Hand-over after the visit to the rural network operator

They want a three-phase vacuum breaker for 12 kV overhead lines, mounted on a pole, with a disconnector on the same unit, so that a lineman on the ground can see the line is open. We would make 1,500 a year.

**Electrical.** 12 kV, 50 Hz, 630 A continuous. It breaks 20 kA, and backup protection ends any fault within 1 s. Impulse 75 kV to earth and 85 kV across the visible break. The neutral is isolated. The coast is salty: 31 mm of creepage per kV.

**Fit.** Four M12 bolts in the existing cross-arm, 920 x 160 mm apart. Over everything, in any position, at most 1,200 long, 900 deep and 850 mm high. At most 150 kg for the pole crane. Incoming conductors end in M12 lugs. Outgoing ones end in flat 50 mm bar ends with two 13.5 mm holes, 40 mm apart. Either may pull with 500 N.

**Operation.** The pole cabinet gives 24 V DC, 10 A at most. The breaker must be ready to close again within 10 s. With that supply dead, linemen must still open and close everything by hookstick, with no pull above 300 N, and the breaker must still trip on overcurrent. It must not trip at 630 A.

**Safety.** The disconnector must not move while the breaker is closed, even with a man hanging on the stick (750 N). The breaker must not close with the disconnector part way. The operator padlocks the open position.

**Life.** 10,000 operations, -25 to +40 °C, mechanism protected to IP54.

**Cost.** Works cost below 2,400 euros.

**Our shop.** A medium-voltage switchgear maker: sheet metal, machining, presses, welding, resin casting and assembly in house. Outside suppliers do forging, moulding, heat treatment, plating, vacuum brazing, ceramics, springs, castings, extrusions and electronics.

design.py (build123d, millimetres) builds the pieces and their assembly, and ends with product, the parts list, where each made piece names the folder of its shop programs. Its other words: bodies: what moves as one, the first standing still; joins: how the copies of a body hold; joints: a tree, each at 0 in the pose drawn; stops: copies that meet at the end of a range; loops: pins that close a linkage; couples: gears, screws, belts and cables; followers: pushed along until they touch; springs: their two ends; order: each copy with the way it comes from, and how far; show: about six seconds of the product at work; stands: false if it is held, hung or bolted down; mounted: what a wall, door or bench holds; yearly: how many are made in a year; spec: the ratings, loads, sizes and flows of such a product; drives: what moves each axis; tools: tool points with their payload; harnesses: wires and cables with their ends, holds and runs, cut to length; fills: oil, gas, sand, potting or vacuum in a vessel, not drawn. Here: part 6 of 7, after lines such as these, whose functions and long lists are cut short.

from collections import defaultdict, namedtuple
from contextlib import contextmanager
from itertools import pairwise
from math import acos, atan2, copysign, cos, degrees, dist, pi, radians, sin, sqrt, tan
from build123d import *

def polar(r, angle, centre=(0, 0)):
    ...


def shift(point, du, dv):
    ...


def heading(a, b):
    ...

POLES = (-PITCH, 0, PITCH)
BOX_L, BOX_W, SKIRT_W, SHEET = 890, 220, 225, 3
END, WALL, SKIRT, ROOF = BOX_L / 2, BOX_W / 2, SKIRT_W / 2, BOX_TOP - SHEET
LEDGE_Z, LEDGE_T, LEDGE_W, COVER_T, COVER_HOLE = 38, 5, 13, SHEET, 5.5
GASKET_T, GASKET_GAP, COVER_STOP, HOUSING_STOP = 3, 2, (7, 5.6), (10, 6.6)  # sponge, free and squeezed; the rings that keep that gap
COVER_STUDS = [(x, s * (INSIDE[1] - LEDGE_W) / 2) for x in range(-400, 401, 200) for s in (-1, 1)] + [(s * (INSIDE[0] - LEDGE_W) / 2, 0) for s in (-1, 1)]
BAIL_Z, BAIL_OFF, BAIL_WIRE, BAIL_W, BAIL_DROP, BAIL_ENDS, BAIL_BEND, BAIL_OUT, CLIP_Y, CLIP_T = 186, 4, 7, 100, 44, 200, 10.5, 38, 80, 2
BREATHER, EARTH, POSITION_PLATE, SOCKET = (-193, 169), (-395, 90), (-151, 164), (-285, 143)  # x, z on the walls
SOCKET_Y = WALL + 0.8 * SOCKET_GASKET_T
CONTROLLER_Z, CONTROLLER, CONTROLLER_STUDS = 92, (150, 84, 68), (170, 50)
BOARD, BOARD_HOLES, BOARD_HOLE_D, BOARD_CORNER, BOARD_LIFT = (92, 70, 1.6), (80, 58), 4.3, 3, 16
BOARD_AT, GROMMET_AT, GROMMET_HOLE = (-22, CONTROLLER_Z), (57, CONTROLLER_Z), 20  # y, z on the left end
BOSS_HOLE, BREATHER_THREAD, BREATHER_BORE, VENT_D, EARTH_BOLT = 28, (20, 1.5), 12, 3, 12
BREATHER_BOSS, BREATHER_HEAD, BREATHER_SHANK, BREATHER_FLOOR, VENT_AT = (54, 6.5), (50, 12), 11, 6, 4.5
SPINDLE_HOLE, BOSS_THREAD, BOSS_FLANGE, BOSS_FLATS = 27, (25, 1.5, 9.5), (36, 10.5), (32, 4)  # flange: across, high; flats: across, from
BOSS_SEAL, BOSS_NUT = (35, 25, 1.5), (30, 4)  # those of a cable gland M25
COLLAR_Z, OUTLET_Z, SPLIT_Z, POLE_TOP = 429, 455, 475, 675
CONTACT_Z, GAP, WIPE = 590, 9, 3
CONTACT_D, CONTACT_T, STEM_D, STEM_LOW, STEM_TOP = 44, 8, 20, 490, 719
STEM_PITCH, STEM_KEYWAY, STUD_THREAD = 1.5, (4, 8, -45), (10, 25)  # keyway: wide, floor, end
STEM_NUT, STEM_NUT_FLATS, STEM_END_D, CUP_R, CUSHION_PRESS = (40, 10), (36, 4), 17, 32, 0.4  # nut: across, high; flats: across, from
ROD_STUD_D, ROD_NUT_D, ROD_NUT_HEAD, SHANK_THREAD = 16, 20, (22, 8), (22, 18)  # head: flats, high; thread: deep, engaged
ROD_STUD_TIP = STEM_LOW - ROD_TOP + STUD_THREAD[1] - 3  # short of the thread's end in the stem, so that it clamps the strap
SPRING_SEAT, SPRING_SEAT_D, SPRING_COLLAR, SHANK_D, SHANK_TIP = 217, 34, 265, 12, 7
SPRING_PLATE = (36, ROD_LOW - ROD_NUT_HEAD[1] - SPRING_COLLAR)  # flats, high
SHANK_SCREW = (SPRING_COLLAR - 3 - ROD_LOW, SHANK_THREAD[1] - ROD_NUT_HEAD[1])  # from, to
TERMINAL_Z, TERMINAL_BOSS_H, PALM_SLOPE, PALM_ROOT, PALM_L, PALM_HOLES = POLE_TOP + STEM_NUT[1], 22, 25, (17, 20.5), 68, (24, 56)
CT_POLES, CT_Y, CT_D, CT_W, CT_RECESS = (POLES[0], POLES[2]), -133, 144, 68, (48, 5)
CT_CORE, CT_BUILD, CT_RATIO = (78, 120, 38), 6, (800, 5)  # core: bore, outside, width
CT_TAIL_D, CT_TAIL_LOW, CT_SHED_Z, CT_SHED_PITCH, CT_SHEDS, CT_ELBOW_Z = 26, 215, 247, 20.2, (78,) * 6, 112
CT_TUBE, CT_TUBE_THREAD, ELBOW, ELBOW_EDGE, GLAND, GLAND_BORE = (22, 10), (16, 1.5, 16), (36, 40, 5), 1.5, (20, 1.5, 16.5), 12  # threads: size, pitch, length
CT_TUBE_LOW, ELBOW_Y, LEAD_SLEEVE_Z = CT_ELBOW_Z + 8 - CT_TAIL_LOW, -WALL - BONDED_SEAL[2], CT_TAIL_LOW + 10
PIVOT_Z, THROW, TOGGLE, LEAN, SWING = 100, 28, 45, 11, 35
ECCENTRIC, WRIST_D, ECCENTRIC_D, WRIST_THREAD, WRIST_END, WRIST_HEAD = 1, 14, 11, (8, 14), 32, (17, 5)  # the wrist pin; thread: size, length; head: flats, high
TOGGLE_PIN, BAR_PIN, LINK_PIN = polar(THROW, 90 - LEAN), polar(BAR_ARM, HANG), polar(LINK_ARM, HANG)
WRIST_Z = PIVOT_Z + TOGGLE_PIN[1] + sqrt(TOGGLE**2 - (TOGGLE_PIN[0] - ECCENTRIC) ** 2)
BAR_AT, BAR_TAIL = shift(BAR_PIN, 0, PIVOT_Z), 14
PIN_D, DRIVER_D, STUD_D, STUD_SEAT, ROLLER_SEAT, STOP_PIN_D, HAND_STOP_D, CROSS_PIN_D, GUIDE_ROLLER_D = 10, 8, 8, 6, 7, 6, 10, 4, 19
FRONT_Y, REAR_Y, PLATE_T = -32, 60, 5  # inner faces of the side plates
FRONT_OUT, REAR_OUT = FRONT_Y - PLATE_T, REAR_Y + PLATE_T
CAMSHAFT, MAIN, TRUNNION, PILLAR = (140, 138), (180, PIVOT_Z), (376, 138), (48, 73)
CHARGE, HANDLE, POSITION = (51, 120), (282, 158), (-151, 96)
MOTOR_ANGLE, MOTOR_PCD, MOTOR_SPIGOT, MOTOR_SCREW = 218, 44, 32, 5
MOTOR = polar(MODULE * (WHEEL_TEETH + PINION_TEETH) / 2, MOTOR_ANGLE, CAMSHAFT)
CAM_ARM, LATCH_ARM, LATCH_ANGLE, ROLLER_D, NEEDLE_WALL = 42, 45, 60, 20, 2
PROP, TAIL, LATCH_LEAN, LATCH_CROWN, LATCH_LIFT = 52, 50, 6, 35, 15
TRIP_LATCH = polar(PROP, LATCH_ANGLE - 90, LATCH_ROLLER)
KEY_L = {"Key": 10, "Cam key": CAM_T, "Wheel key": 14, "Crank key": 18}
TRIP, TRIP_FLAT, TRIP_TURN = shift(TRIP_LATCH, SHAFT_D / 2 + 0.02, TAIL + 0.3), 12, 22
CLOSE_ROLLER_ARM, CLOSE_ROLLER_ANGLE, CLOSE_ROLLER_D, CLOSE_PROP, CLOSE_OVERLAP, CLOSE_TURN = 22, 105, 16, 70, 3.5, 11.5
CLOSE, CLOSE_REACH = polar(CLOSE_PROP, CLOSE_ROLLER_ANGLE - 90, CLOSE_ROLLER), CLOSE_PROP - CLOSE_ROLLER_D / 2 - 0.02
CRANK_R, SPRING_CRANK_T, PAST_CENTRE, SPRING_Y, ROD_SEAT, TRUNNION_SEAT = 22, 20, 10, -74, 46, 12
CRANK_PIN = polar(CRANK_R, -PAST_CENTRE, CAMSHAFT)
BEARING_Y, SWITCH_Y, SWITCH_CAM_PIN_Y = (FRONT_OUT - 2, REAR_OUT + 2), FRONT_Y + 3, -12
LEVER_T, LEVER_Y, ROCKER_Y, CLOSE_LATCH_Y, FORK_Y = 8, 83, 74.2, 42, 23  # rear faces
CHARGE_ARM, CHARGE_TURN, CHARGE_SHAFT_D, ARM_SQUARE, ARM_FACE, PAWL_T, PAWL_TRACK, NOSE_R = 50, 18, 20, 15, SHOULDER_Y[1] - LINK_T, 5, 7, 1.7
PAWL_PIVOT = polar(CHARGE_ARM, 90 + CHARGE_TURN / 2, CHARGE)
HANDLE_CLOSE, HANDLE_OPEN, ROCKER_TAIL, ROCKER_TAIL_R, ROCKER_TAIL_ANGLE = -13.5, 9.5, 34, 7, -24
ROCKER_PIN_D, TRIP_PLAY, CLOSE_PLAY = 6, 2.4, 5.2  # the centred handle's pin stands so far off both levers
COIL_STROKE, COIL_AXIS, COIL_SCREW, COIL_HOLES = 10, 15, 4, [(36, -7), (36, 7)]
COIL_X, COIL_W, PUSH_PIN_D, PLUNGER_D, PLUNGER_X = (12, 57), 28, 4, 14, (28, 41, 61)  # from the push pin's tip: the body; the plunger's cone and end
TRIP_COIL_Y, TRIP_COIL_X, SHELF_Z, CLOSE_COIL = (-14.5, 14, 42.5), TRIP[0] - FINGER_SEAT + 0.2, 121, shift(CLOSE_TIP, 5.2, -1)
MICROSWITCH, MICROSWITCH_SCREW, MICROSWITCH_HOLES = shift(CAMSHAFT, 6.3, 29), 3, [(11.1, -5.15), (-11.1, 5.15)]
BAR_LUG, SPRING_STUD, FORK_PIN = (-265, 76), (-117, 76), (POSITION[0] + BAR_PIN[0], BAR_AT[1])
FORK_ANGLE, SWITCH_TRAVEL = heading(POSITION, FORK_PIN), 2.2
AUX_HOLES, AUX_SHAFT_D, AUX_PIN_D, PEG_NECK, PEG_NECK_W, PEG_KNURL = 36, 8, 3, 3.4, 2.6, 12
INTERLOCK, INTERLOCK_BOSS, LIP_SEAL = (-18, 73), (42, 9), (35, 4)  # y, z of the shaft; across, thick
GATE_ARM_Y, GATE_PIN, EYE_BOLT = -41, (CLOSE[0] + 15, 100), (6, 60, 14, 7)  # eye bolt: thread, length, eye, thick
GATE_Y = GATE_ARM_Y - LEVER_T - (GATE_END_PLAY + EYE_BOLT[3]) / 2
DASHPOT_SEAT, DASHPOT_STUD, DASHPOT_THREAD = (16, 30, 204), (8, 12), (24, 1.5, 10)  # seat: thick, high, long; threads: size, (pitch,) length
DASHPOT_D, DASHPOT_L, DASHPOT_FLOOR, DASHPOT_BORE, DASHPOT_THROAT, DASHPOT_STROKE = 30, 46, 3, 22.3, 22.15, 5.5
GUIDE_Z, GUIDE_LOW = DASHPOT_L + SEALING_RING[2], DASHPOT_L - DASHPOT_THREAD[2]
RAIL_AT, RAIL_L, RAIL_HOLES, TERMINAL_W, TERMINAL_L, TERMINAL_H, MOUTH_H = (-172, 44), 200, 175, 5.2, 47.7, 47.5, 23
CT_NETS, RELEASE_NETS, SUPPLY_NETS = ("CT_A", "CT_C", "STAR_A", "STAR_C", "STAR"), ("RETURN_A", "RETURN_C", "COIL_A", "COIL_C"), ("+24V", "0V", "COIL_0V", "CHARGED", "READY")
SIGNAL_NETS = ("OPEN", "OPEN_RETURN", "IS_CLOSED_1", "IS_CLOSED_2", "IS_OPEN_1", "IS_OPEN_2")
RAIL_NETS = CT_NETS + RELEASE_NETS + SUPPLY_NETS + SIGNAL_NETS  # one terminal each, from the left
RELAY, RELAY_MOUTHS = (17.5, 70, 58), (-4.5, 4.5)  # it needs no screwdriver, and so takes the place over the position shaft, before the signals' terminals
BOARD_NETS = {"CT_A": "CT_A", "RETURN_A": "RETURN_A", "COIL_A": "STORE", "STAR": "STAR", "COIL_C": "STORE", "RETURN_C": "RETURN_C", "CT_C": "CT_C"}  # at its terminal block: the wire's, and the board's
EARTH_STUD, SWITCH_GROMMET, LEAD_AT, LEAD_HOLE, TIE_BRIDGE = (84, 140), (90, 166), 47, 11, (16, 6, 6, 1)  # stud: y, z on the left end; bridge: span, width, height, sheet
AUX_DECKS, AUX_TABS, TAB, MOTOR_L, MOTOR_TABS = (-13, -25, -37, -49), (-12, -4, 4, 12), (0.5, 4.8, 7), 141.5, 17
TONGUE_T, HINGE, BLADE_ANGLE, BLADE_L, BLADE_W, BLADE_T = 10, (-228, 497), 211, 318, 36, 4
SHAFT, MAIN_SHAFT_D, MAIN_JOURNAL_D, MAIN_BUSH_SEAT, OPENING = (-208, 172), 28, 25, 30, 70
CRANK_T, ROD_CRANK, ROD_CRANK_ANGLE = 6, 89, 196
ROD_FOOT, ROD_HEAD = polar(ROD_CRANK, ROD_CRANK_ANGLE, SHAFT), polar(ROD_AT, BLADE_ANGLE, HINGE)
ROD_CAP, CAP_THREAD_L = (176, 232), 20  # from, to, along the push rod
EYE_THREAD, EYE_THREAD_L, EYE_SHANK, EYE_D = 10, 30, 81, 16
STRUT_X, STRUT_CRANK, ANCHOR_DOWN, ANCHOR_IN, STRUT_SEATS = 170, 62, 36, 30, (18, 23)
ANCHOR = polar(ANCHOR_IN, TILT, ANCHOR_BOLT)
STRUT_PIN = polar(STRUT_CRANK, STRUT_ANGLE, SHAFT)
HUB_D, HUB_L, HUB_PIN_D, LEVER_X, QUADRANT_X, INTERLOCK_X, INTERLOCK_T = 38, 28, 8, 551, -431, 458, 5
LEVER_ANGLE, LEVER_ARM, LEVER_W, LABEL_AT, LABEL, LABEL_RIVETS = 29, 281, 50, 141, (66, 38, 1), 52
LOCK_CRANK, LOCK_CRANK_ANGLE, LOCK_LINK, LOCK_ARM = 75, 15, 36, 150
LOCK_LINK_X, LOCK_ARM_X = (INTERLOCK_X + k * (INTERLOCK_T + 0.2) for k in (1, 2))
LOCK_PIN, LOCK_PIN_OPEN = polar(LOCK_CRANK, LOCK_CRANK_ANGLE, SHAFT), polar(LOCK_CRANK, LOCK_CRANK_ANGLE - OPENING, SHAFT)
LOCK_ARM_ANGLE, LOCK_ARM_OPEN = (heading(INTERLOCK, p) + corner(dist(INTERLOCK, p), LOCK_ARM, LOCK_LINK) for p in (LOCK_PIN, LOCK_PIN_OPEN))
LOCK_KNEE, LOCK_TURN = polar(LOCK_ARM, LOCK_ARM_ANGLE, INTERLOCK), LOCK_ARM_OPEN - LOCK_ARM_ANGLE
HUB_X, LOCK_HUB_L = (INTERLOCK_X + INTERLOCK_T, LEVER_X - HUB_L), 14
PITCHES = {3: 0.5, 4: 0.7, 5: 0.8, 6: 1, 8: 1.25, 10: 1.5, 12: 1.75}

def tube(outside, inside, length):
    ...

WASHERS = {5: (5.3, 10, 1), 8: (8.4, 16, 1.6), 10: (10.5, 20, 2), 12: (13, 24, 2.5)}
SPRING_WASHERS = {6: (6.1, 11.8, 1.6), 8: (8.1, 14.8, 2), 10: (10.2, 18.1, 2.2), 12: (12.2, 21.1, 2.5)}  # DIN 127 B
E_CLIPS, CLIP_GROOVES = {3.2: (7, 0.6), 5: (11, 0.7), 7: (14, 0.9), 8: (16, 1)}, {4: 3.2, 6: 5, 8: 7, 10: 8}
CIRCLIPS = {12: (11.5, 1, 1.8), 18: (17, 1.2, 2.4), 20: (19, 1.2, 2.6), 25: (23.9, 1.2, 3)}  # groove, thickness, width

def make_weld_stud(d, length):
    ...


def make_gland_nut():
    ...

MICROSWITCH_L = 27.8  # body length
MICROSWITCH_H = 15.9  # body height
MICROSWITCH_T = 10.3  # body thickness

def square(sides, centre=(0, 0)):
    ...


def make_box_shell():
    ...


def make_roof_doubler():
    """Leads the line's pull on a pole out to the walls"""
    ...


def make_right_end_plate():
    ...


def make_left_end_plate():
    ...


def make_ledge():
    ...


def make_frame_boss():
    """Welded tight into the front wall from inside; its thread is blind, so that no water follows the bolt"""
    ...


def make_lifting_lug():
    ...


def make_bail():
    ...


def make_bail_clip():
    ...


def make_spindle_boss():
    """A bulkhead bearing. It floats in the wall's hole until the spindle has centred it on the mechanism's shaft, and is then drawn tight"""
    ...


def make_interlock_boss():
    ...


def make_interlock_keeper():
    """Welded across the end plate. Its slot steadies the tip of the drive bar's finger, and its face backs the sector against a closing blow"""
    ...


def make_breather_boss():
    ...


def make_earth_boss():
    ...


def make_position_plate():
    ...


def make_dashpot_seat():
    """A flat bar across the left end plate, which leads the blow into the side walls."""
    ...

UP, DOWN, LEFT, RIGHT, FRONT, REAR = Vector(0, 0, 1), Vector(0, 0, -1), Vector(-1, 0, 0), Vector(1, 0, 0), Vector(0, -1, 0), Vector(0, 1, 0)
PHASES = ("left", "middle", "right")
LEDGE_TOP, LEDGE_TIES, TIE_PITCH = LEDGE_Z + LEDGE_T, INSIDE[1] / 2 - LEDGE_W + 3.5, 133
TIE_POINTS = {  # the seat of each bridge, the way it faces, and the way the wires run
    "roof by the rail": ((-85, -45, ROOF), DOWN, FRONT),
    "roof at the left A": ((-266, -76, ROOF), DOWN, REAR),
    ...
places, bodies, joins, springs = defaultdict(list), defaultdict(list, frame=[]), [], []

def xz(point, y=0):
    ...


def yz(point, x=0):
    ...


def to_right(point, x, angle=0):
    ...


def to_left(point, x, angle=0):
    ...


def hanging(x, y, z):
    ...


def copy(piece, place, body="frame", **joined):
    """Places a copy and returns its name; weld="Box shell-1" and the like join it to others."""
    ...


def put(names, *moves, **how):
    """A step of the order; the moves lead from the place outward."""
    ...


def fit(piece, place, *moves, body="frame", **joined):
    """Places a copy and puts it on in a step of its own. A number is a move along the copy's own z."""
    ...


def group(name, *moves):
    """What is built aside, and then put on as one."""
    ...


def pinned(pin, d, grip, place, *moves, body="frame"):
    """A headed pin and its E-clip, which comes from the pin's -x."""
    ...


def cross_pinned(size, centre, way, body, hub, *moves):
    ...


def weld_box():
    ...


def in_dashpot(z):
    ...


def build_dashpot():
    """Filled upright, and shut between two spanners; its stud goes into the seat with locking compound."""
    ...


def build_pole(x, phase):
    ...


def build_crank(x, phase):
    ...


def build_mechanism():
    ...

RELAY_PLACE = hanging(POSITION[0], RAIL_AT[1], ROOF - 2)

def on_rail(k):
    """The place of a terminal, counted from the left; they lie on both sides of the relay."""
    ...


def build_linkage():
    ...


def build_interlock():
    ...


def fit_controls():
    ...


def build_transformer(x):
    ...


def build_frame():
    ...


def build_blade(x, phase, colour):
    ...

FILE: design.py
def fit_lever():
    body = "main shaft"
    with group("interlock crank", RIGHT * 110):
        hub = fit("Shaft hub", to_right(SHAFT, HUB_X[0]), body=body)
        fit("Interlock crank", to_right(SHAFT, INTERLOCK_X, LOCK_CRANK_ANGLE), -20, body=body, weld=hub)
        fit("Interlock link", to_right(LOCK_PIN, LOCK_LINK_X, heading(LOCK_PIN, LOCK_KNEE)), 20, body="interlock link")
        with group("interlock arm", RIGHT * 30):
            lock_hub = fit("Interlock hub", to_right(INTERLOCK, LOCK_ARM_X - LOCK_HUB_L, LOCK_ARM_ANGLE), body="interlock")
            fit("Interlock arm", to_right(INTERLOCK, LOCK_ARM_X, LOCK_ARM_ANGLE), 30, body="interlock", weld=lock_hub)
        for point, x in ((LOCK_PIN, LOCK_LINK_X), (LOCK_KNEE, LOCK_ARM_X)):
            pinned("Interlock pin", 8, 2 * INTERLOCK_T + 0.4, to_right(point, x + INTERLOCK_T), body="interlock link")
    cross_pinned("8x40", yz(INTERLOCK, LOCK_ARM_X - LOCK_HUB_L / 2), yz(polar(1, LOCK_ARM_ANGLE - 90)), "interlock", lock_hub, 20)
    with group("operating lever", RIGHT * 40):
        hub = fit("Shaft hub", to_right(SHAFT, HUB_X[1]), body=body)
        lever = to_right(SHAFT, LEVER_X, LEVER_ANGLE)
        fit("Operating lever", lever, 20, body=body, weld=hub)
        for label, s in (("Open label", -1), ("Close label", 1)):
            fit(label, lever * Pos(s * LABEL_AT, 0, CRANK_T), 10, body=body)
            for u in (-1, 1):
                fit("Rivet", lever * Pos(s * LABEL_AT + u * LABEL_RIVETS / 2, 0, CRANK_T + LABEL[2]), 15, body=body)
    for k, x in enumerate(HUB_X, 1):
        cross_pinned("8x40", yz(SHAFT, x + HUB_L / 2), UP, body, f"Shaft hub-{k}", 20)


def close_up():
    studs = [to_left(p, -END, 90) for p in square(CONTROLLER_STUDS, (0, CONTROLLER_Z))]
    put([copy("Housing stop", stud) for stud in studs], LEFT * 30)
    fit("Controller gasket", to_left((0, CONTROLLER_Z), -END), 30)
    fit("Controller housing", to_left((0, CONTROLLER_Z), -END - GASKET_GAP), 40)
    for piece, lift in (("Washer M5", 0), ("Lock nut M5", WASHERS[5][2])):
        put([copy(piece, stud * Pos(Z=GASKET_GAP + 3 + lift)) for stud in studs], LEFT * 80)
    put([copy("Cover stop", hanging(*p, LEDGE_Z)) for p in COVER_STUDS], DOWN * 50)
    fit("Cover gasket", Pos(Z=LEDGE_Z - GASKET_T), -50)
    fit("Bottom cover", Pos(Z=LEDGE_Z - GASKET_GAP - COVER_T), -50)
    put([copy("Flange nut M4", hanging(*p, LEDGE_Z - GASKET_GAP - COVER_T)) for p in COVER_STUDS], DOWN * 50)
    for x, colour in zip(POLES, COLOURS):
        fit(f"{colour} cap", Pos(x, 0, POLE_TOP), 46, FRONT * 60, press=f"Fixed stem-{POLES.index(x) + 1}")


COLOURS = ("Red", "Green", "Yellow")
TRIP_PLUNGERS = ("left overcurrent plunger", "right overcurrent plunger", "opening plunger")
weld_box()
build_dashpot()
for pole_x, phase in zip(POLES, PHASES):
    build_pole(pole_x, phase)
    build_crank(pole_x, phase)
for pole_x in CT_POLES:
    build_transformer(pole_x)
build_frame()
build_mechanism()
build_linkage()
build_interlock()
fit_controls()
for pole_x, phase, colour in zip(POLES, PHASES, COLOURS):
    build_blade(pole_x, phase, colour)
fit_lever()
close_up()


# ---------------------------------------------------------------- joints
def joint(name, kind, on, moves, at, axis, travel=None, **more):
    return {"name": name, "type": kind, "on": on, "moves": moves, "at": at, "axis": axis, **({"range": travel} if travel else {}), **more}


def loop(a, b, at, axis, **more):
    return {"between": [a, b], "at": at, "axis": axis, **more}


TRIPPED, OVERSHOOT = {"trip shaft": TRIP_TURN}, -0.8
OPENED = TRIPPED | {"breaker": SWING}
joints = [
    joint("breaker", "hinge", "frame", "main lever", xz(MAIN), REAR, [OVERSHOOT, SWING], after=TRIPPED, holds_by=["Trip latch-1", "Latch roller-1"]),
    joint("disconnector", "hinge", "frame", "main shaft", yz(SHAFT), LEFT, [0, OPENING], after=OPENED),
    joint("charge", "hinge", "frame", "camshaft", xz(CAMSHAFT), REAR, after={"closing coil": COIL_STROKE, "breaker": OVERSHOOT}),
    joint("motor", "hinge", "frame", "pinion", xz(MOTOR), REAR),
    joint("charging lever", "hinge", "frame", "charging lever", xz(CHARGE), REAR, [0, CHARGE_TURN]),
    joint("handle", "hinge", "frame", "handle", xz(HANDLE), REAR, [HANDLE_CLOSE, HANDLE_OPEN], after=OPENED),
    joint("trip shaft", "hinge", "frame", "half shaft", xz(TRIP), REAR, [0, TRIP_TURN]),
    joint("trip latch", "hinge", "frame", "trip latch", xz(TRIP_LATCH), REAR, [-1, LATCH_LIFT + 1]),
    joint("closing latch", "hinge", "frame", "closing latch", xz(CLOSE), REAR, [0, CLOSE_TURN]),
    joint("drive pawl", "hinge", "charging lever", "drive pawl", xz(PAWL_PIVOT), FRONT, [-2, 30]),
    joint("holding pawl", "hinge", "frame", "holding pawl", xz(MAIN), FRONT, [-3, 12]),
    joint("blocking pawl", "hinge", "frame", "blocking pawl", xz(MAIN), REAR, [-1, SWING + 1]),
    joint("dashpot", "slide", "frame", "dashpot piston", in_dashpot(GUIDE_Z).position, LEFT, [0, DASHPOT_STROKE]),
    joint("motor switch", "slide", "frame", "switch plunger", xz((CAMSHAFT[0], MICROSWITCH[1]), SWITCH_Y + MICROSWITCH_T / 2), UP, [0, SWITCH_TRAVEL]),
    joint("closing coil", "slide", "frame", "closing plunger", xz(CLOSE_COIL, REAR_OUT + COIL_AXIS), LEFT, [0, COIL_STROKE], after=OPENED),
    *[joint(body.replace("plunger", "coil"), "slide", "frame", body, (TRIP_COIL_X, y, SHELF_Z + COIL_AXIS), LEFT, [0, COIL_STROKE]) for body, y in zip(TRIP_PLUNGERS, TRIP_COIL_Y)],
    joint("trunnion", "hinge", "frame", "trunnion", xz(TRUNNION), REAR),
    joint("spring rod", "slide", "trunnion", "spring rod", xz(TRUNNION, SPRING_Y), xz(polar(1, heading(TRUNNION, CRANK_PIN))), [-1, 2 * CRANK_R]),
    joint("main link", "hinge", "main lever", "main link", xz(shift(LINK_PIN, *MAIN)), REAR),
    joint("gate rod", "hinge", "closing latch", "gate rod", xz(GATE_PIN, GATE_Y), FRONT, [-1, CLOSE_TURN + 2]),
    joint("position", "hinge", "frame", "position shaft", xz(POSITION), REAR),
    joint("interlock", "hinge", "frame", "interlock", yz(INTERLOCK, END), RIGHT),
    joint("interlock link", "hinge", "main shaft", "interlock link", yz(LOCK_PIN, INTERLOCK_X), RIGHT),
    joint("right bail", "hinge", "frame", "right bail", (END + BAIL_OFF, 0, BAIL_Z), FRONT, slack=True),
    joint("left bail", "hinge", "frame", "left bail", (-END - BAIL_OFF, 0, BAIL_Z), REAR, slack=True),
]
loops = [
    loop("spring rod", "camshaft", xz(CRANK_PIN, SPRING_Y), REAR),
    loop("main link", "right crank", xz(shift(LINK_PIN, POLES[2], PIVOT_Z)), REAR),
    *[loop("drive bar", f"{phase} crank", xz(shift(BAR_AT, x, 0)), REAR) for x, phase in zip(POLES[:2], PHASES)],
    loop("position shaft", "drive bar", xz(FORK_PIN, FORK_Y - LEVER_T / 2), REAR, type="slot", along=xz(polar(1, FORK_ANGLE))),
    loop("opening rod", "frame", xz(SPRING_STUD), REAR, type="slot", along=RIGHT),
    loop("interlock link", "interlock", yz(LOCK_KNEE, INTERLOCK_X), RIGHT),
]
followers = [
    {"joint": "trip shaft", "between": ["Trip lever-1", "Rocker pin-1"], "pushed": True},  # its spring turns it back once the latch's tail has passed, at the end of a closing
    *[{"joint": "trip shaft", "between": [f"Trip finger-{k}", plunger], "pushed": True} for k, plunger in enumerate(("Overcurrent plunger-1", "Overcurrent plunger-2", "Overcurrent plunger-3"), 1)],
    {"joint": "trip latch", "between": ["Trip latch-1", "Latch roller-1"], "toward": -1},
    {"joint": "closing latch", "between": ["Closing lever-1", "Rocker pin-1", "Shunt plunger-1"], "toward": -1},
    {"joint": "gate rod", "between": ["Gate rod-1", "Gate guide-1"], "toward": -1},
    {"joint": "drive pawl", "between": ["Drive pawl-1", "Ratchet wheel-1"], "toward": -1},
    {"joint": "holding pawl", "between": ["Holding pawl-1", "Ratchet wheel-1"], "toward": -1},
    {"joint": "blocking pawl", "between": ["Blocking pawl-1", "Blocking pin-1", "Blocking finger-1"], "toward": -1},
    {"joint": "dashpot", "between": ["Dashpot piston-1", "Drive bar-1"], "toward": -1},
    {"joint": "motor switch", "between": ["Microswitch plunger-1", "Switch cam-1"], "toward": -1},
]
for k, (pole_x, phase) in enumerate(zip(POLES, PHASES), 1):
    joints += [
        joint(f"{phase} crank", "hinge", "frame", f"{phase} crank", (pole_x, 0, PIVOT_Z), REAR),
        joint(f"{phase} toggle", "hinge", f"{phase} crank", f"{phase} toggle", xz(shift(TOGGLE_PIN, pole_x, PIVOT_Z)), REAR),
        joint(f"{phase} sleeve", "slide", "frame", f"{phase} sleeve", (pole_x, 0, WRIST_Z), DOWN, [-0.5, GAP + WIPE + 0.5]),
        joint(f"{phase} contact", "slide", "frame", f"{phase} contact", (pole_x, 0, CONTACT_Z), DOWN, [0, GAP + 0.2]),
        joint(f"{phase} blade", "hinge", "frame", f"{phase} blade", yz(HINGE, pole_x), LEFT),
        joint(f"{phase} push rod", "hinge", "main shaft", f"{phase} push rod", yz(ROD_FOOT, pole_x), LEFT),
    ]
    loops += [loop(f"{phase} toggle", f"{phase} sleeve", (pole_x + ECCENTRIC, 0, WRIST_Z), REAR), loop(f"{phase} push rod", f"{phase} blade", yz(ROD_HEAD, pole_x), LEFT)]
    followers.append({"joint": f"{phase} contact", "between": [f"Wipe pin-{k}", f"Spring sleeve-{k}"], "toward": -1})
joints.append(joint("drive bar", "hinge", "right crank", "drive bar", xz(shift(BAR_AT, POLES[2], 0)), REAR))
joints.append(joint("opening rod", "hinge", "drive bar", "opening rod", xz(BAR_LUG), REAR))
for side, strut_x in (("left", -STRUT_X), ("right", STRUT_X)):
    joints += [
        joint(f"{side} strut", "hinge", "frame", f"{side} strut tube", yz(ANCHOR, strut_x), RIGHT),
        joint(f"{side} strut rod", "slide", f"{side} strut tube", f"{side} strut rod", yz(STRUT_PIN, strut_x), yz(polar(1, heading(STRUT_PIN, ANCHOR))), [-1, 18]),
    ]
    loops.append(loop(f"{side} strut rod", "main shaft", yz(STRUT_PIN, strut_x), RIGHT))


# ---------------------------------------------------------------- wiring
CONTROL_WIRE, CT_WIRE, EARTH_WIRE, MOTOR_AMPS, CT_AMPS = "1 mm2", "2.5 mm2", "2.5 mm2 green-yellow", 2.2, 5
WIRE_COLOURS = defaultdict(lambda: "black", {"+24V": "red", "0V": "blue", "COIL_0V": "blue", "CT_A": "brown", "COIL_A": "brown", "CT_C": "grey", "COIL_C": "grey"})


def rail_end(side, *nets):
    """Ferrules in the front or rear mouths of these terminals, crimped on once the wires are threaded."""
    pins = {net: (on_rail(RAIL_NETS.index(net)) * Pos(Z=MOUTH_H)).position + side * TERMINAL_L / 2 for net in nets}
    return wire_end(f"Rail terminal-{RAIL_NETS.index(nets[len(nets) // 2]) + 1}", "ferrule", side, pins) | {"fitted_in_place": True}


def relay_end(side, *pins):
    mouths = {pin: (RELAY_PLACE * Pos(x, 0, MOUTH_H)).position + side * RELAY[1] / 2 for pin, x in zip(pins, RELAY_MOUTHS)}
    return wire_end("Pulse relay-1", "ferrule", side, mouths) | {"fitted_in_place": True}


def wire_end(on, by, out, pins):
    return {"on": on, "by": by, "at": sum(pins.values(), Vector()) / len(pins), "out": out, "pins": pins}


def lead_end(on, at, out):
    return {"on": on, "by": "lead", "at": at, "out": out}


def ties(bundle, *names):
    """Cable ties round a bundle so thick, on these bridges."""
    rows = {name: TIE_POINTS[name] for name in names}
    return {name: {"tie": f"Tie bridge-{list(TIE_POINTS).index(name) + 1}", "at": Vector(seat) + normal * (TIE_BRIDGE[2] + bundle / 2), "along": along} for name, (seat, normal, along) in rows.items()}


def breakout(at, along):
    return {"at": at, "along": along}


def socket_harness():
    """From the rear mouths of the rail to the socket, the controller board and the earth stud."""
    groups = {"rail 1": CT_NETS + RELEASE_NETS, "rail 2": ("+24V", "0V", "CHARGED"), "rail 3": SIGNAL_NETS}
    pins = [*groups["rail 2"], "CLOSE", "CLOSE_RETURN", *SIGNAL_NETS, "STAR_C"]
    rail = {net: f"{name}.{net}" for name, nets in groups.items() for net in nets} | {"CLOSE": "relay.A1", "CLOSE_RETURN": "relay.A2"}
    cups = [polar(12, 36 * k, SOCKET) for k in range(10)] + [polar(4.5, 90 * k, SOCKET) for k in range(4)]
    return {
        "name": "Socket and controller",
        "after": "@operating lever",
        "ends": {
            **{name: rail_end(REAR, *nets) for name, nets in groups.items()},
            "relay": relay_end(REAR, "A1", "A2"),
            "socket": wire_end("Control socket-1", "solder", FRONT, {str(k): xz(p, SOCKET_Y - 20) for k, p in enumerate(cups, 1)}),
            "board": {"board": "Controller board-1", "ref": "J1", "out": REAR},
            "earth": {"on": f"Weld stud M8x16-{len(places['Weld stud M8x16'])}", "by": "ring M8", "at": yz(EARTH_STUD, SHEET - END + 1), "out": DOWN, "row": RIGHT},
        },
        "holds": {
            "j1": breakout((-180, 96, 172), LEFT),
            "j2": breakout((-228, 94, 170), LEFT),
            "j3": breakout((-248, 89, 111), DOWN),
            **ties(18, "rear wall by the socket"),
            **ties(14, "rear wall at the left"),
        },
        "runs": [
            ["rail 3", 70, "j1"],
            ["relay", 37, "j1"],
            ["rail 2", 70, "j2"],
            ["j1", 50, "j2"],
            ["rail 1", 34, "j2"],
            {"via": ["j2", 37, "rear wall by the socket", 30, "j3", 125, "rear wall at the left"], "cover": "spiral"},
            {"via": ["j3", 140, (-258, 62, 92), (-278, 45, 120), (-285, 65, 143), "socket"], "cover": "ties"},
            {"via": ["rear wall at the left", 140, (25 - END, *GROMMET_AT), (-END, *GROMMET_AT), "board"], "cover": "ties"},
            ["rear wall at the left", 92, "earth"],
        ],
        "wires": [
            *[[net, rail[net], f"socket.{k}", f"{CONTROL_WIRE} {WIRE_COLOURS[net]}", MOTOR_AMPS if net in ("+24V", "0V") else 0.1] for k, net in enumerate(pins, 1)],
            *[[net, rail[net], f"board.{k}", f"{CT_WIRE} {WIRE_COLOURS[net]}", CT_AMPS] for k, net in enumerate(BOARD_NETS, 1) if net in CT_NETS],
            *[[net if net == own else f"{net}>{own}", rail[net], f"board.{k}", f"{CONTROL_WIRE} {WIRE_COLOURS[net]}", 0.1] for k, (net, own) in enumerate(BOARD_NETS.items(), 1) if net in RELEASE_NETS],
            ["PE", rail["STAR_A"], "earth.1", EARTH_WIRE],
        ],
    }


def mechanism_harness():
    """From the front mouths of the rail to the switches, the motor and the four coils."""
    groups = {"rail 1": RELEASE_NETS + SUPPLY_NETS, "rail 2": SIGNAL_NETS}
    rail = {net: f"{name}.{net}" for name, nets in groups.items() for net in nets}
    motor, switch, auxiliary = (places[piece][0] for piece in ("Motor case", "Microswitch", "Auxiliary switch"))
    tabs = {f"{deck}{k}": (auxiliary * Pos(x, -23, z)).position for deck, z in enumerate(AUX_DECKS[2:], 3) for k, x in enumerate(AUX_TABS, 1)}
    coils = dict(zip(("release A", "release C", "opening coil"), zip(("Overcurrent coil-1", "Overcurrent coil-2", "Overcurrent coil-3"), TRIP_COIL_Y)))
    x = TRIP_COIL_X + LEAD_AT
    control = [
        ("+24V", rail["+24V"], "motor.+", MOTOR_AMPS), ("CHARGED", "motor.-", "switch common.1", MOTOR_AMPS), ("0V", rail["0V"], "switch.make", MOTOR_AMPS),
        ("+24V", "motor.+", "switch.break", 0.1), ("CHARGED", rail["CHARGED"], "motor.-", 0.1),
        ("READY", rail["READY"], "relay.15", 0.1), ("CLOSE_PULSE", "relay.18", "auxiliary.31", 0.1), ("CLOSE_COIL", "auxiliary.32", "closing coil.1", 0.1), ("COIL_0V", rail["COIL_0V"], "closing coil.2", 0.1),
        ("OPEN", rail["OPEN"], "auxiliary.33", 0.1), ("OPEN_COIL", "auxiliary.34", "opening coil.1", 0.1), ("OPEN_RETURN", rail["OPEN_RETURN"], "opening coil.2", 0.1),
        *[(net, rail[net], f"auxiliary.{pin}", 0.1) for pin, net in enumerate(("IS_OPEN_1", "IS_OPEN_2", "IS_CLOSED_1", "IS_CLOSED_2"), 41)],
    ]
    return {
        "name": "Mechanism",
        "after": "@operating lever",
        "ends": {
            **{name: rail_end(FRONT, *nets) for name, nets in groups.items()},
            "relay": relay_end(FRONT, "15", "18"),
            "auxiliary": wire_end("Auxiliary switch-1", "spade 4.8", UP, tabs) | {"fitted_in_place": True},
            "motor": wire_end("Motor case-1", "flag 4.8", UP, {pole: (motor * Pos(s * MOTOR_TABS, 0, -MOTOR_L - 4)).position for pole, s in (("+", 1), ("-", -1))}),
            "switch": wire_end("Microswitch-1", "spade 4.8", LEFT, {pin: (switch * Pos(MICROSWITCH_L / 2 + 1, y, MICROSWITCH_T / 2)).position for pin, y in (("break", 4.5), ("make", -1.5))}),
            "switch common": wire_end("Microswitch-1", "flag 4.8", LEFT, {"1": (switch * Pos(-9, -MICROSWITCH_H / 2 - 5, MICROSWITCH_T / 2)).position}),
            "closing coil": lead_end("Shunt coil-1", (places["Shunt coil"][0] * Pos(LEAD_AT, COIL_W / 2, COIL_AXIS)).position, DOWN),
            **{name: lead_end(coil, (x, y, SHELF_Z), DOWN) for name, (coil, y) in coils.items()},
        },
        "holds": {
            "j1": breakout((-115, -3, 177), RIGHT),
            "j2": breakout((-85, -72, 188), FRONT),
            "j3": breakout((40, -95, 160), RIGHT),
            "j4": breakout(xz(SWITCH_GROMMET, FRONT_OUT - 8), REAR),
            "j5": breakout((255, 96, 55), RIGHT),
            "j6": breakout((x, 36, 72), UP),
            **ties(13, "roof by the rail"),
            **ties(6, "front wall"),
            **ties(11, "rear wall by the rail", "rear ledge 1", "rear ledge 2", "rear ledge 3"),
        },
        "runs": [
            ["rail 1", 85, "j1"],
            ["relay", 42, "j1"],
            ["rail 2", 24, "j1"],
            {"via": ["j1", 60, "roof by the rail", 28, "j2"], "cover": "spiral"},
            ["j2", 115, (-115, -88, 175), (-148, -70, 160), "auxiliary"],
            ["j2", 90, "front wall", 52, "j3"],
            ["j3", 85, "motor"],
            ["j3", 75, "j4"],
            ["j4", 47, xz(SWITCH_GROMMET, FRONT_Y), "switch"],
            ["j4", 90, xz(SWITCH_GROMMET, FRONT_Y), (110, -20, 180), "switch common"],
            {"via": ["j1", 145, (-85, 30, 172), (-85, 85, 162), "rear wall by the rail", 146, "rear ledge 1", 149, "rear ledge 2", 63, "rear ledge 3", 26, "j5"], "cover": "ties"},
            ["j5", 65, "closing coil"],
            {"via": ["j5", 105, (x - 5, 75, 48), (x, 50, 48), "j6"], "cover": "ties"},
            *[["j6", length, name] for length, name in zip((80, 58, 53), coils)],
        ],
        "wires": [
            *[[net, a, b, f"{CONTROL_WIRE} {WIRE_COLOURS[net]}", amps] for net, a, b, amps in control],
            *[[net, rail[net], f"release {net[-1]}.{1 if 'COIL' in net else 2}", f"{CONTROL_WIRE} {WIRE_COLOURS[net]}", 0.1] for net in RELEASE_NETS],
        ],
    }

def transformer_harness(k, phase):
    """A secondary's leads, down tail, tube and elbow, whose mouth is sealed round them, to the rail."""
    x, nets = CT_POLES[k - 1], (f"CT_{phase}", f"STAR_{phase}")
    wall, roof = f"front wall {phase}", f"roof at the left {phase}"
    if phase == "A":
        ledge, runs = [], [["seal", 140, (x, -76, 98), (-305, -86, 85), wall, 75, roof, 145, (-280, -30, 182), (-258, 0, 180), "rail"]]
    else:
        ledge = [name for name in TIE_POINTS if "front ledge" in name]
        runs = [["seal", 105, (x, -80, 94), ledge[0]], *[[a, TIE_PITCH + 2, b] for a, b in pairwise(ledge)], [ledge[-1], 85, wall, 90, roof, 145, (-271, -35, 184), (-255, -6, 184), "rail"]]
    return {
        "name": f"Transformer {phase}",
        "after": "@operating lever",
        "ends": {"secondary": lead_end(f"CT winding-{k}", (x, CT_Y, OUTLET_Z - CT_CORE[1] / 2 - CT_BUILD), DOWN), "rail": rail_end(FRONT, *nets)},
        "holds": {
            "seal": {"by": "glue", "on": f"CT elbow-{k}", "at": (x, ELBOW_Y + GLAND[2] - 4, CT_ELBOW_Z), "along": REAR},
            **ties(7.5, *ledge, wall, roof),
        },
        "runs": [["secondary", 305, (x, CT_Y, CT_TAIL_LOW), (x, CT_Y, CT_ELBOW_Z + 14), (x, CT_Y + 14, CT_ELBOW_Z), "seal"], *runs],
        "wires": [[net, f"secondary.{pin}", f"rail.{net}", f"{CT_WIRE} {WIRE_COLOURS[net]}", CT_AMPS] for pin, net in enumerate(nets, 1)],
    }


# ---------------------------------------------------------------- pieces
def made(material, finish, *names):
    return {name: {"folder": name.lower().replace(" ", "_"), "material": material, "finish": finish} for name in names}


def bought(name, material, finish, grams, *threads):
    return {"bought": name, "material": material, "finish": finish, "grams": grams, **({"threads": list(threads)} if threads else {})}


def thread(male, d, pitch, start, end):
    return {"male": male, "d": d, "pitch": pitch, "from": start, "to": end}


LINE_KG, LINE_PULL = 30, 500  # the conductor's weight and pull on a terminal
GREY = "#77787a plastic"
PHASE_FINISHES = dict(zip(COLOURS, ("#e0474c plastic", "#35b0a0 plastic", "#f2cf35 plastic")))
MOTOR_NAME = "spring-charging gear motor 56 mm with freewheel, 24 V 40 W, 30 rpm, 10 N m, with built-in limiter 3.5 A that lets the braking current pass"
SHUNT_NAME = "push solenoid 45 x 28 x 30 with conical pole, 24 V 180 W short duty, 40 N from the start of its stroke of 10"
OVERCURRENT_NAME = "release solenoid 45 x 28 x 30 with conical pole, 24 V 4.8 ohm, pulse duty, 30 N from the start of its stroke of 10"
MICROSWITCH_NAME, AUXILIARY_NAME = "snap-action microswitch V3, plunger, 16 A 250 V, tabs 4.8", "rotary auxiliary switch, 4 make 4 break, 10 A 250 V"
NEEDLE_NAME = "drawn cup needle bearing HK2012, 20 x 26 x 12"
BOLTS = ((6, 12), (8, 20), (8, 25), (8, 50), (8, 65), (10, 20), (10, 35), (12, 20), (12, 25))
SCREWS = ((3, 18), (4, 8), (4, 10), (5, 16), (6, 16), (6, 30), (8, 40))  # these and the countersunk ones go into their tapped holes with locking compound

pieces = {
    **made("stainless steel 304", "stainless steel", "Box shell", "Roof doubler", "Right end plate", "Left end plate", "Ledge", "Bottom cover", "Lifting lug", "Bail", "Bail clip", "Gate guide", "Interlock boss",
           "Breather boss", "Breather cap", "Tie bridge", "Earth boss", "Dashpot seat", "Position plate", "Pointer spindle", "Frame boss", "Interlock keeper", "Pointer", "Switch handle", "Handle ring",
           "Charging lever", "Charging ring", "Cover stop", "Housing stop", "Interlock pin", "Clevis pin", "CT tube", "Strut anchor", "Strut rod"),
    **made("stainless steel 304", "stainless steel", "Strut spring", "Hinge spring", "Jaw spring"),
    **made("stainless steel 420", "stainless steel", "Handle spindle", "Charging spindle", "Interlock shaft", "Strut tube"),
    **made("stainless steel 304L", "stainless steel", "Vapour shield", "End shield", "Bellows shield"),
    **made("nickel alloy Kovar", "stainless steel", "End cup"),  # it shrinks from the braze as the alumina does
    **made("stainless steel 316L", "stainless steel", "Bellows"),
    **made("mild steel S235", "zinc steel", "Frame beam", "Main shaft", "Rod crank", "Strut crank", "Shaft hub", "Stop quadrant", "Stop pin", "Operating lever",
           "Interlock crank", "Interlock link", "Interlock hub", "Post foot", "Post head", "Rod fork", "Rod cap", "Coil shelf", "Switch bracket", "Spring stud", "Trip finger", "Closing lever", "Trip lever", "Gate arm"),
    **made("structural steel S355", "zinc steel", "Crank plate", "Crank hub", "Lever plate", "Lever hub", "Charging arm", "Blocking finger", "Rocker", "Spring crank", "Crank pin",
           "Crank cheek", "Front plate", "Rear plate", "Tie link", "Tie axle", "Interlock sector", "Interlock gate", "Interlock arm", "Right frame arm", "Left frame arm"),
    **made("free-cutting steel 11SMnPb30", "zinc steel", "Pillar", "Spring plate", "Bearing sleeve", "Cam spacer", "Latch spacer", "Switch cam", "Spring peg", "Spring post", "Latch post", "Position shaft"),
    **made("steel C45", "zinc steel", "Toggle link", "Main link", "Spring sleeve", "Rod stud", "Rod nut", "Rod shank", "Rod eye", "Spring rod", "Trunnion", "Gear wheel", "Opening rod"),
    **made("steel C45", "blackened steel", "Dashpot cylinder", *KEY_L),
    **made("alloy steel 42CrMo4", "blackened steel", "Link pin", "Cheek pin", "Wrist pin", "Wrist sleeve", "Tie pin", "Main axle", "Latch axle", "Pawl stud", "Charging shaft", "Handle shaft", "Closing shaft", "Half shaft",
           "Pinion", "Dashpot piston", "Drive bar"),
    **made("case-hardening steel 16MnCr5", "blackened steel", "Camshaft", "Closing cam", "Ratchet wheel", "Trip latch", "Closing latch", "Drive pawl", "Holding pawl", "Blocking pawl",
           "Closing roller", "Guide roller", "Roller pin", "Roller stud"),
    **{name: {"folder": "lever_roller", "material": "case-hardening steel 16MnCr5", "finish": "blackened steel"} for name in ("Cam roller", "Latch roller")},
    **made("spring steel", "blackened steel", "Closing spring", "Opening spring", "Contact spring", "Return spring", "Lever spring", "Latch spring", "Release spring", "Dashpot spring"),
    **made("copper ETP", "silver", "Top terminal", "Stem clamp", "Outlet rod", "Hinge clamp", "Blade", "Contact tongue", "Outer palm"),
    **made("laminated busbar copper", "silver", "Flexible strap"),
    **made("copper OFHC", "silver", "Fixed stem", "Moving stem"),
    **made("copper-chromium contact", "copper", "Fixed contact", "Moving contact"),
    **made("brass C360", "brass", "Foot insert", "Collar insert", "Screw sleeve", "Shaft bush", "CT collar", "Blade spacer", "Dashpot guide", "Stem nut", "Spindle boss"),
    **made("brass C260", "brass", "Position fork"),
    **made("aluminium 6061-T6", "black paint", "CT elbow"),
    **made("aluminium 6061-T6", "aluminium", "Gate rod"),  # light, as the closing coil has to move it
    **made("cast epoxy", GREY, "Lower housing", "Upper housing", "CT body"),
    **made("cast epoxy", "#8a3b22 plastic", "Drive rod"),
    **made("silicone HTV", GREY, "Post sheath", "Rod sheath", "Cushion", "CT bedding"),
    **made("pultruded GRP", "#c9cf9a plastic", "Post core", "Rod core", "Lead sleeve"),
    **made("ceramic Al2O3", "white plastic", "Envelope"),
    **made("grain-oriented electrical steel", "steel", "CT core"),
    **made("copper winding", "copper", "CT winding"),
    **made("PA6-GF30", "black plastic", "Stem guide"),
    **made("G10 laminate", "#c9cf9a plastic", "Switch pad"),
    **made("rubber EPDM", "black rubber", "Socket gasket"),
    **made("foam", "black rubber", "Cover gasket", "Controller gasket", "Foam ring"),
    **made("ASA", "light grey plastic", "Controller housing"),
    **made("FR4", "green plastic", "Controller board"),
    **{f"{colour} cap": {"folder": "terminal_cap", "material": "silicone", "finish": finish} for colour, finish in PHASE_FINISHES.items()},
    **{f"{colour} jaw cover": {"folder": "jaw_cover", "material": "silicone", "finish": finish} for colour, finish in PHASE_FINISHES.items()},
    "Open label": {"folder": "lever_label", "material": "aluminium 5052-H32", "finish": "#10d8a0 paint"},
    "Close label": {"folder": "lever_label", "material": "aluminium 5052-H32", "finish": "#e85a5a paint"},
    **{f"Bolt M{d}x{length}": {"bought": f"ISO4017 M{d}x{length}", "finish": "stainless steel"} for d, length in BOLTS},
    **{f"Screw M{d}x{length}": {"bought": f"ISO4762 M{d}x{length}", "finish": "stainless steel"} for d, length in SCREWS},
    **{f"Countersunk screw {size}": {"bought": f"ISO10642 {size}"} for size in ("M3x10", "M4x10", "M5x12")},
    **{f"Nut M{d}": {"bought": f"ISO4032 M{d}"} for d in (6, 8, 10)},
    **{f"Washer M{d}": {"bought": f"ISO7089 M{d}"} for d in WASHERS},
    **{f"Split washer M{d}": bought(f"spring lock washer M{d}, DIN 127 B, {inside} x {outside} x {t}", "zinc steel", "zinc steel", (outside**2 - inside**2) * t / 185) for d, (inside, outside, t) in SPRING_WASHERS.items()},
    **{f"E-clip {d}": {"bought": f"DIN6799 {d}"} for d in E_CLIPS if d != 7},
    "E-clip 7": {"bought": "DIN6799 7", "material": "stainless spring steel 301", "finish": "stainless steel"},  # these stand in the rain
    **{f"O-ring {size}": {"bought": f"ORING {size}"} for size in ("8x2", "16x2.5", "20x2.5", "94x2", "136x3")},
    **{f"Circlip {d}": bought(f"shaft circlip DIN 471 {d} x {t}, groove {seat} x {t + 0.1:.1f}", "spring steel", "blackened steel", d * t / 19) | {"flexible": True} for d, (seat, t, _) in CIRCLIPS.items() if d < 25},
    "Circlip 25": bought("shaft circlip DIN 471 25 x 1.2, groove 23.9 x 1.3, stainless 1.4122", "stainless steel 420", "stainless steel", 1.9) | {"flexible": True},
    **{f"Spring pin {d}x{length}": bought(f"slotted spring pin ISO 8752 {d} x {length}, heavy duty", "spring steel", "steel", d * d * length / 270) for d, length in ((3, 12), (4, 20), (4, 24))},
    "Spring pin 8x40": bought("slotted spring pin ISO 8752 8 x 40 C, heavy duty, hardened stainless", "stainless steel 420", "stainless steel", 9.5),
    **{f"Weld stud M{d}x{length}": bought(f"weld stud M{d} x {length}, ISO 13918 PT, A2", "stainless steel 304", "stainless steel", d * d * length / 190, thread(True, d, pitch, (0, 0, 1), (0, 0, length)))
       for d, pitch, length in ((4, 0.7, 8), (4, 0.7, 10), (4, 0.7, 12), (5, 0.8, 16), (8, 1.25, 16))},
    **{f"Lock nut M{d}": {"bought": f"ISO7040 M{d}"} for d in (5, 8)},
    "Flange nut M4": bought("serrated flange nut M4, A2", "stainless steel 304", "stainless steel", 1.4, thread(False, 4, 0.7, (0, 0, 0), (0, 0, 4.65))),
    "Thin nut M20": {"bought": "ISO4035 M20x1.5"},
    "Thick washer M8": bought("thick washer DIN 7349 M8", "steel", "zinc steel", 9),
    "Thick washer M10": bought("thick washer DIN 7349 M10, A2", "stainless steel 304", "stainless steel", 12.7),
    "Lock washer M8": bought("serrated lock washer DIN 6798 A M8 for earthing, A2", "stainless steel 304", "stainless steel", 0.7),
    **{f"Conical washer M{d}": bought(f"conical spring washer DIN 6796 M{d} for busbar joints", "steel", "zinc steel", grams) for d, grams in ((8, 3.1), (10, 6.5))},
    "Large washer M6": bought("large washer ISO 7093 M6, A2", "stainless steel 304", "stainless steel", 2.8),
    "Bowed spring washer": bought("bowed spring washer 25.5 x 30 x 0.3, phosphor bronze, tinned", "phosphor bronze", "silver", 0.5) | {"flexible": True},
    "Shim ring": bought("shim ring 20 x 28 x 0.5, steel, DIN 988", "steel strip, cold rolled", "steel", 1.2),
    "Rivet": {"bought": "RIVET 3x7"},
    **{name: bought(f"grooved pin {standard} {d} x {length}", "free-cutting steel 11SMnPb30", "zinc steel", d * d * length / 165)
       for name, standard, d, length in (("Wipe pin", "ISO 8743", 6, 24), ("Lever stop", "ISO 8745", 6, 20), ("Hand stop", "ISO 8745", 10, 16), ("Blocking pin", "ISO 8745", 6, 40),
                                         ("Rocker pin", "ISO 8745", ROCKER_PIN_D, 16), ("Fork pin", "ISO 8745", 8, 30))},
    "Eye bolt": bought("eye bolt DIN 444 B M6 x 60, 8.8", "steel C45", "zinc steel", 18, thread(True, 6, 1, (0, 0, 18 - EYE_BOLT[1]), (0, 0, -EYE_BOLT[1]))),
    "Gland nut M25": bought("lock nut M25 x 1.5 for cable glands, 30 across flats, nickel-plated brass", "brass", "steel", 10, thread(False, *BOSS_THREAD[:2], (0, 0, 0), (0, 0, BOSS_NUT[1]))),
    "Sealing washer M25": bought("flat sealing washer for cable glands M25, 25 x 35 x 1.5, nylon", "PA6", "white plastic", 0.8),
    **{f"Clip pin {d}x{grip}": bought(f"headed clevis pin {d} x {grip}, hardened, grooved for a ring DIN 6799", "steel C45", "zinc steel", d * d * (grip + 11) / 165) for d, grip in ((4, 20), (6, 16), (6, 20))},
    "Interlock bush": bought("solid bronze bush ISO 4379 C 28 x 32 x 20", "bronze", "brass", 33),
    "Bonded seal": bought("bonded seal M20, 20.7 x 28 x 1.5, nitrile, 400 bar", "zinc steel", "zinc steel", 2.4),
    "Lip seal": bought("rotary shaft seal 28 x 35 x 4, single lip without spring, NBR", "rubber NBR", "black rubber", 2.8),
    "Crank bush": bought("wrapped composite bush 10 x 12 x 12", "steel, bronze and PTFE", "steel", 3.1),
    "Lever bush": bought("wrapped composite bush 18 x 20 x 20", "steel, bronze and PTFE", "steel", 9),
    "Latch bush": bought("wrapped composite bush 14 x 16 x 10", "steel, bronze and PTFE", "steel", 3.5),
    "Eye bush": bought("wrapped composite bush 12 x 14 x 12", "steel, bronze and PTFE", "steel", 3.7),
    "Flanged bush": bought("flanged composite bush 12 x 14 x 7, flange 20", "steel, bronze and PTFE", "steel", 3.3),
    "Charging bush": bought("flanged composite bush 14 x 16 x 12, flange 22", "steel, bronze and PTFE", "steel", 5.6),
    **{f"Needle bush {d}": bought(f"full-complement drawn cup needle bush HN{d:02}{d:02}, {d} x {d + 2 * NEEDLE_WALL} x {d}", "bearing steel 100Cr6", "steel", d * d / 21) for d in (STUD_D, PIN_D)},
    "Needle cup": bought(NEEDLE_NAME, "case-hardened sheet steel", "steel", 7.7),
    "Needle cage": bought(NEEDLE_NAME, "bearing steel 100Cr6", "steel", 6.3),
    "Standoff": bought("hexagon standoff M4 x 15, female-female, 7 across flats, brass", "brass", "brass", 4.2, thread(False, 4, 0.7, (0, 0, 0), (0, 0, BOARD_LIFT - 1))),
    **{name: bought(f"push-in cable bush with bead, bore 14, for a hole of {GROMMET_HOLE} in sheet of {t}", "rubber EPDM", "black rubber", 2) for name, t in (("Grommet", SHEET), ("Plate grommet", PLATE_T))},
    **{f"Terminal bridge {poles}": bought(f"plug-in bridge clip for rail terminals, {poles} poles at 5.2, 24 A", "copper and PA6", "red plastic", poles) for poles in (2, 3)},
    "Breather filter": bought("sintered bronze filter disc 12 x 3, 40 microns", "sintered bronze", "brass", 2),
    "Sealing ring": bought("flat sealing ring DIN 7603 24 x 29 x 2, copper, for M24", "copper, annealed", "copper", 3.6),
    "Motor case": bought(MOTOR_NAME, "steel and zinc", "zinc steel", 1600, *[thread(False, 5, 0.8, (*polar(MOTOR_PCD / 2, a), 0), (*polar(MOTOR_PCD / 2, a), -10)) for a in range(45, 360, 90)]),
    "Motor shaft": bought(MOTOR_NAME, "steel C45", "steel", 32),
    **{f"{kind} coil": bought(name, "steel and copper", "zinc steel", 215, *[thread(False, 4, 0.7, (*p, 0), (*p, 6)) for p in COIL_HOLES]) for kind, name in (("Shunt", SHUNT_NAME), ("Overcurrent", OVERCURRENT_NAME))},
    "Shunt plunger": bought(SHUNT_NAME, "steel", "steel", 34),
    "Overcurrent plunger": bought(OVERCURRENT_NAME, "steel", "steel", 34),
    "Microswitch": bought(MICROSWITCH_NAME, "pbt", "black plastic", 6.1),
    "Microswitch plunger": bought(MICROSWITCH_NAME, "pbt", "red plastic", 0.1),
    "Auxiliary switch": bought(AUXILIARY_NAME, "bakelite", "black plastic", 210, *[thread(False, 4, 0.7, (*p, 0), (*p, -8)) for p in square((AUX_HOLES, AUX_HOLES))]),
    "Auxiliary rotor": bought(AUXILIARY_NAME, "steel", "steel", 12),
    "Terminal rail": bought(f"DIN rail 35 x 7.5 x {RAIL_L}", "steel", "zinc steel", 60),
    "Pulse relay": bought("impulse timer relay for a 35 mm rail, 24 V DC, one pulse of 0.1 s, 16 A, push-in terminals", "PA6", "light grey plastic", 60),
    "Rail terminal": bought("rail terminal 2.5 mm2 24 A", "PA6-GF30 V0", "light grey plastic", 7.3),
    "End clip": bought("snap-on end clip for a 35 mm rail, 5.2 wide", "PA6", "dark grey plastic", 5),
    "Control socket": bought("flanged circular socket, 14 pins, 10 A, IP67, inlet of the 24 V DC supply", "aluminium", "aluminium", 130, thread(True, 39, 1.5, (0, 0, 8), (0, 0, 24))),
    "Control plug": bought("angled circular plug, 14 pins, 10 A 250 V, IP67", "aluminium", "aluminium", 280, thread(False, 39, 1.5, (0, 0, 10), (0, 0, 24))),
}
PLANNED_THREADS = {
    "Breather boss": thread(False, *BREATHER_THREAD, (0, 0, BREATHER_BOSS[1]), (0, 0, -SHEET)),
    "Breather cap": thread(True, *BREATHER_THREAD, (0, 0, 0), (0, 0, -BREATHER_SHANK)),
    "Spindle boss": thread(True, *BOSS_THREAD[:2], (0, 0, 0), (0, 0, -BOSS_THREAD[2])),
    "Dashpot seat": thread(False, DASHPOT_STUD[0], PITCHES[DASHPOT_STUD[0]], (0, 0, 0), (0, 0, DASHPOT_SEAT[0])),
    "Dashpot cylinder": thread(True, DASHPOT_STUD[0], PITCHES[DASHPOT_STUD[0]], (0, 0, 0), (0, 0, -DASHPOT_STUD[1])),
    "Dashpot guide": thread(True, *DASHPOT_THREAD[:2], (0, 0, 0), (0, 0, GUIDE_LOW - GUIDE_Z)),
    "Moving stem": thread(False, STUD_THREAD[0], PITCHES[STUD_THREAD[0]], (0, 0, STEM_LOW - CONTACT_Z), (0, 0, STEM_LOW - CONTACT_Z + STUD_THREAD[1])),
    "Fixed stem": thread(True, STEM_D, STEM_PITCH, (0, 0, POLE_TOP - CONTACT_Z), (0, 0, TERMINAL_Z - 0.5 - CONTACT_Z)),
    "Stem nut": thread(False, STEM_D, STEM_PITCH, (0, 0, 0), (0, 0, STEM_NUT[1])),
    "Spring plate": thread(False, SHANK_D, PITCHES[SHANK_D], (0, 0, 0), (0, 0, SPRING_PLATE[1])),
    "Rod stud": thread(True, STUD_THREAD[0], PITCHES[STUD_THREAD[0]], (0, 0, ROD_STUD_TIP - STUD_THREAD[1]), (0, 0, ROD_STUD_TIP)),
    "Rod nut": thread(False, SHANK_D, PITCHES[SHANK_D], (0, 0, -ROD_NUT_HEAD[1]), (0, 0, SHANK_THREAD[0] - ROD_NUT_HEAD[1])),
    "Rod shank": thread(True, SHANK_D, PITCHES[SHANK_D], *[(0, 0, z) for z in SHANK_SCREW]),
    "Rod cap": thread(False, EYE_THREAD, PITCHES[EYE_THREAD], (0, 0, ROD_CAP[1]), (0, 0, ROD_CAP[1] - CAP_THREAD_L)),
    "Rod eye": thread(True, EYE_THREAD, PITCHES[EYE_THREAD], (0, 0, -EYE_SHANK), (0, 0, EYE_THREAD_L - EYE_SHANK)),
    "CT tube": thread(True, *CT_TUBE_THREAD[:2], (0, 0, CT_TUBE_LOW), (0, 0, CT_TUBE_LOW + CT_TUBE_THREAD[2])),
    "CT elbow": thread(False, *CT_TUBE_THREAD[:2], (0, ELBOW[1] / 2, ELBOW_Y - CT_Y), (0, 5, ELBOW_Y - CT_Y)),
}
for piece, planned in PLANNED_THREADS.items():
    pieces[piece]["threads"] = [planned]
pieces["Dashpot cylinder"]["threads"].append(thread(False, *DASHPOT_THREAD[:2], (0, 0, DASHPOT_L), (0, 0, GUIDE_LOW)))


def copies(piece, shape):
    return [place * shape for place in places[piece]]


if __name__ == "__main__":
    assembly = Compound(children=[
        *copies("Box shell", make_box_shell()),  # Box shell
        *copies("Roof doubler", make_roof_doubler()),  # Roof doubler
        *copies("Weld stud M8x16", make_weld_stud(8, 16)),  # Weld stud M8x16
        *copies("Frame boss", make_frame_boss()),  # Frame boss
        *copies("Ledge", make_ledge()),  # Ledge
        *copies("Weld stud M4x10", make_weld_stud(4, 10)),  # Weld stud M4x10
        *copies("Right end plate", make_right_end_plate()),  # Right end plate
        *copies("Interlock keeper", make_interlock_keeper()),  # Interlock keeper
        *copies("Left end plate", make_left_end_plate()),  # Left end plate
        *copies("Lifting lug", make_lifting_lug()),  # Lifting lug
        *copies("Bail", make_bail()),  # Bail
        *copies("Bail clip", make_bail_clip()),  # Bail clip
        *copies("Spindle boss", make_spindle_boss()),  # Spindle boss
        *copies("Interlock boss", make_interlock_boss()),  # Interlock boss
        *copies("Breather boss", make_breather_boss()),  # Breather boss
        *copies("Earth boss", make_earth_boss()),  # Earth boss
        *copies("Position plate", make_position_plate()),  # Position plate
        *copies("Dashpot seat", make_dashpot_seat()),  # Dashpot seat
        *copies("Weld stud M5x16", make_weld_stud(5, 16)),  # Weld stud M5x16
        *copies("Weld stud M4x12", make_weld_stud(4, 12)),  # Weld stud M4x12
        *copies("Weld stud M4x8", make_weld_stud(4, 8)),  # Weld stud M4x8
        *copies("Sealing washer M25", tube(*BOSS_SEAL)),  # Sealing washer M25
        *copies("Gland nut M25", make_gland_nut()),  # Gland nut M25
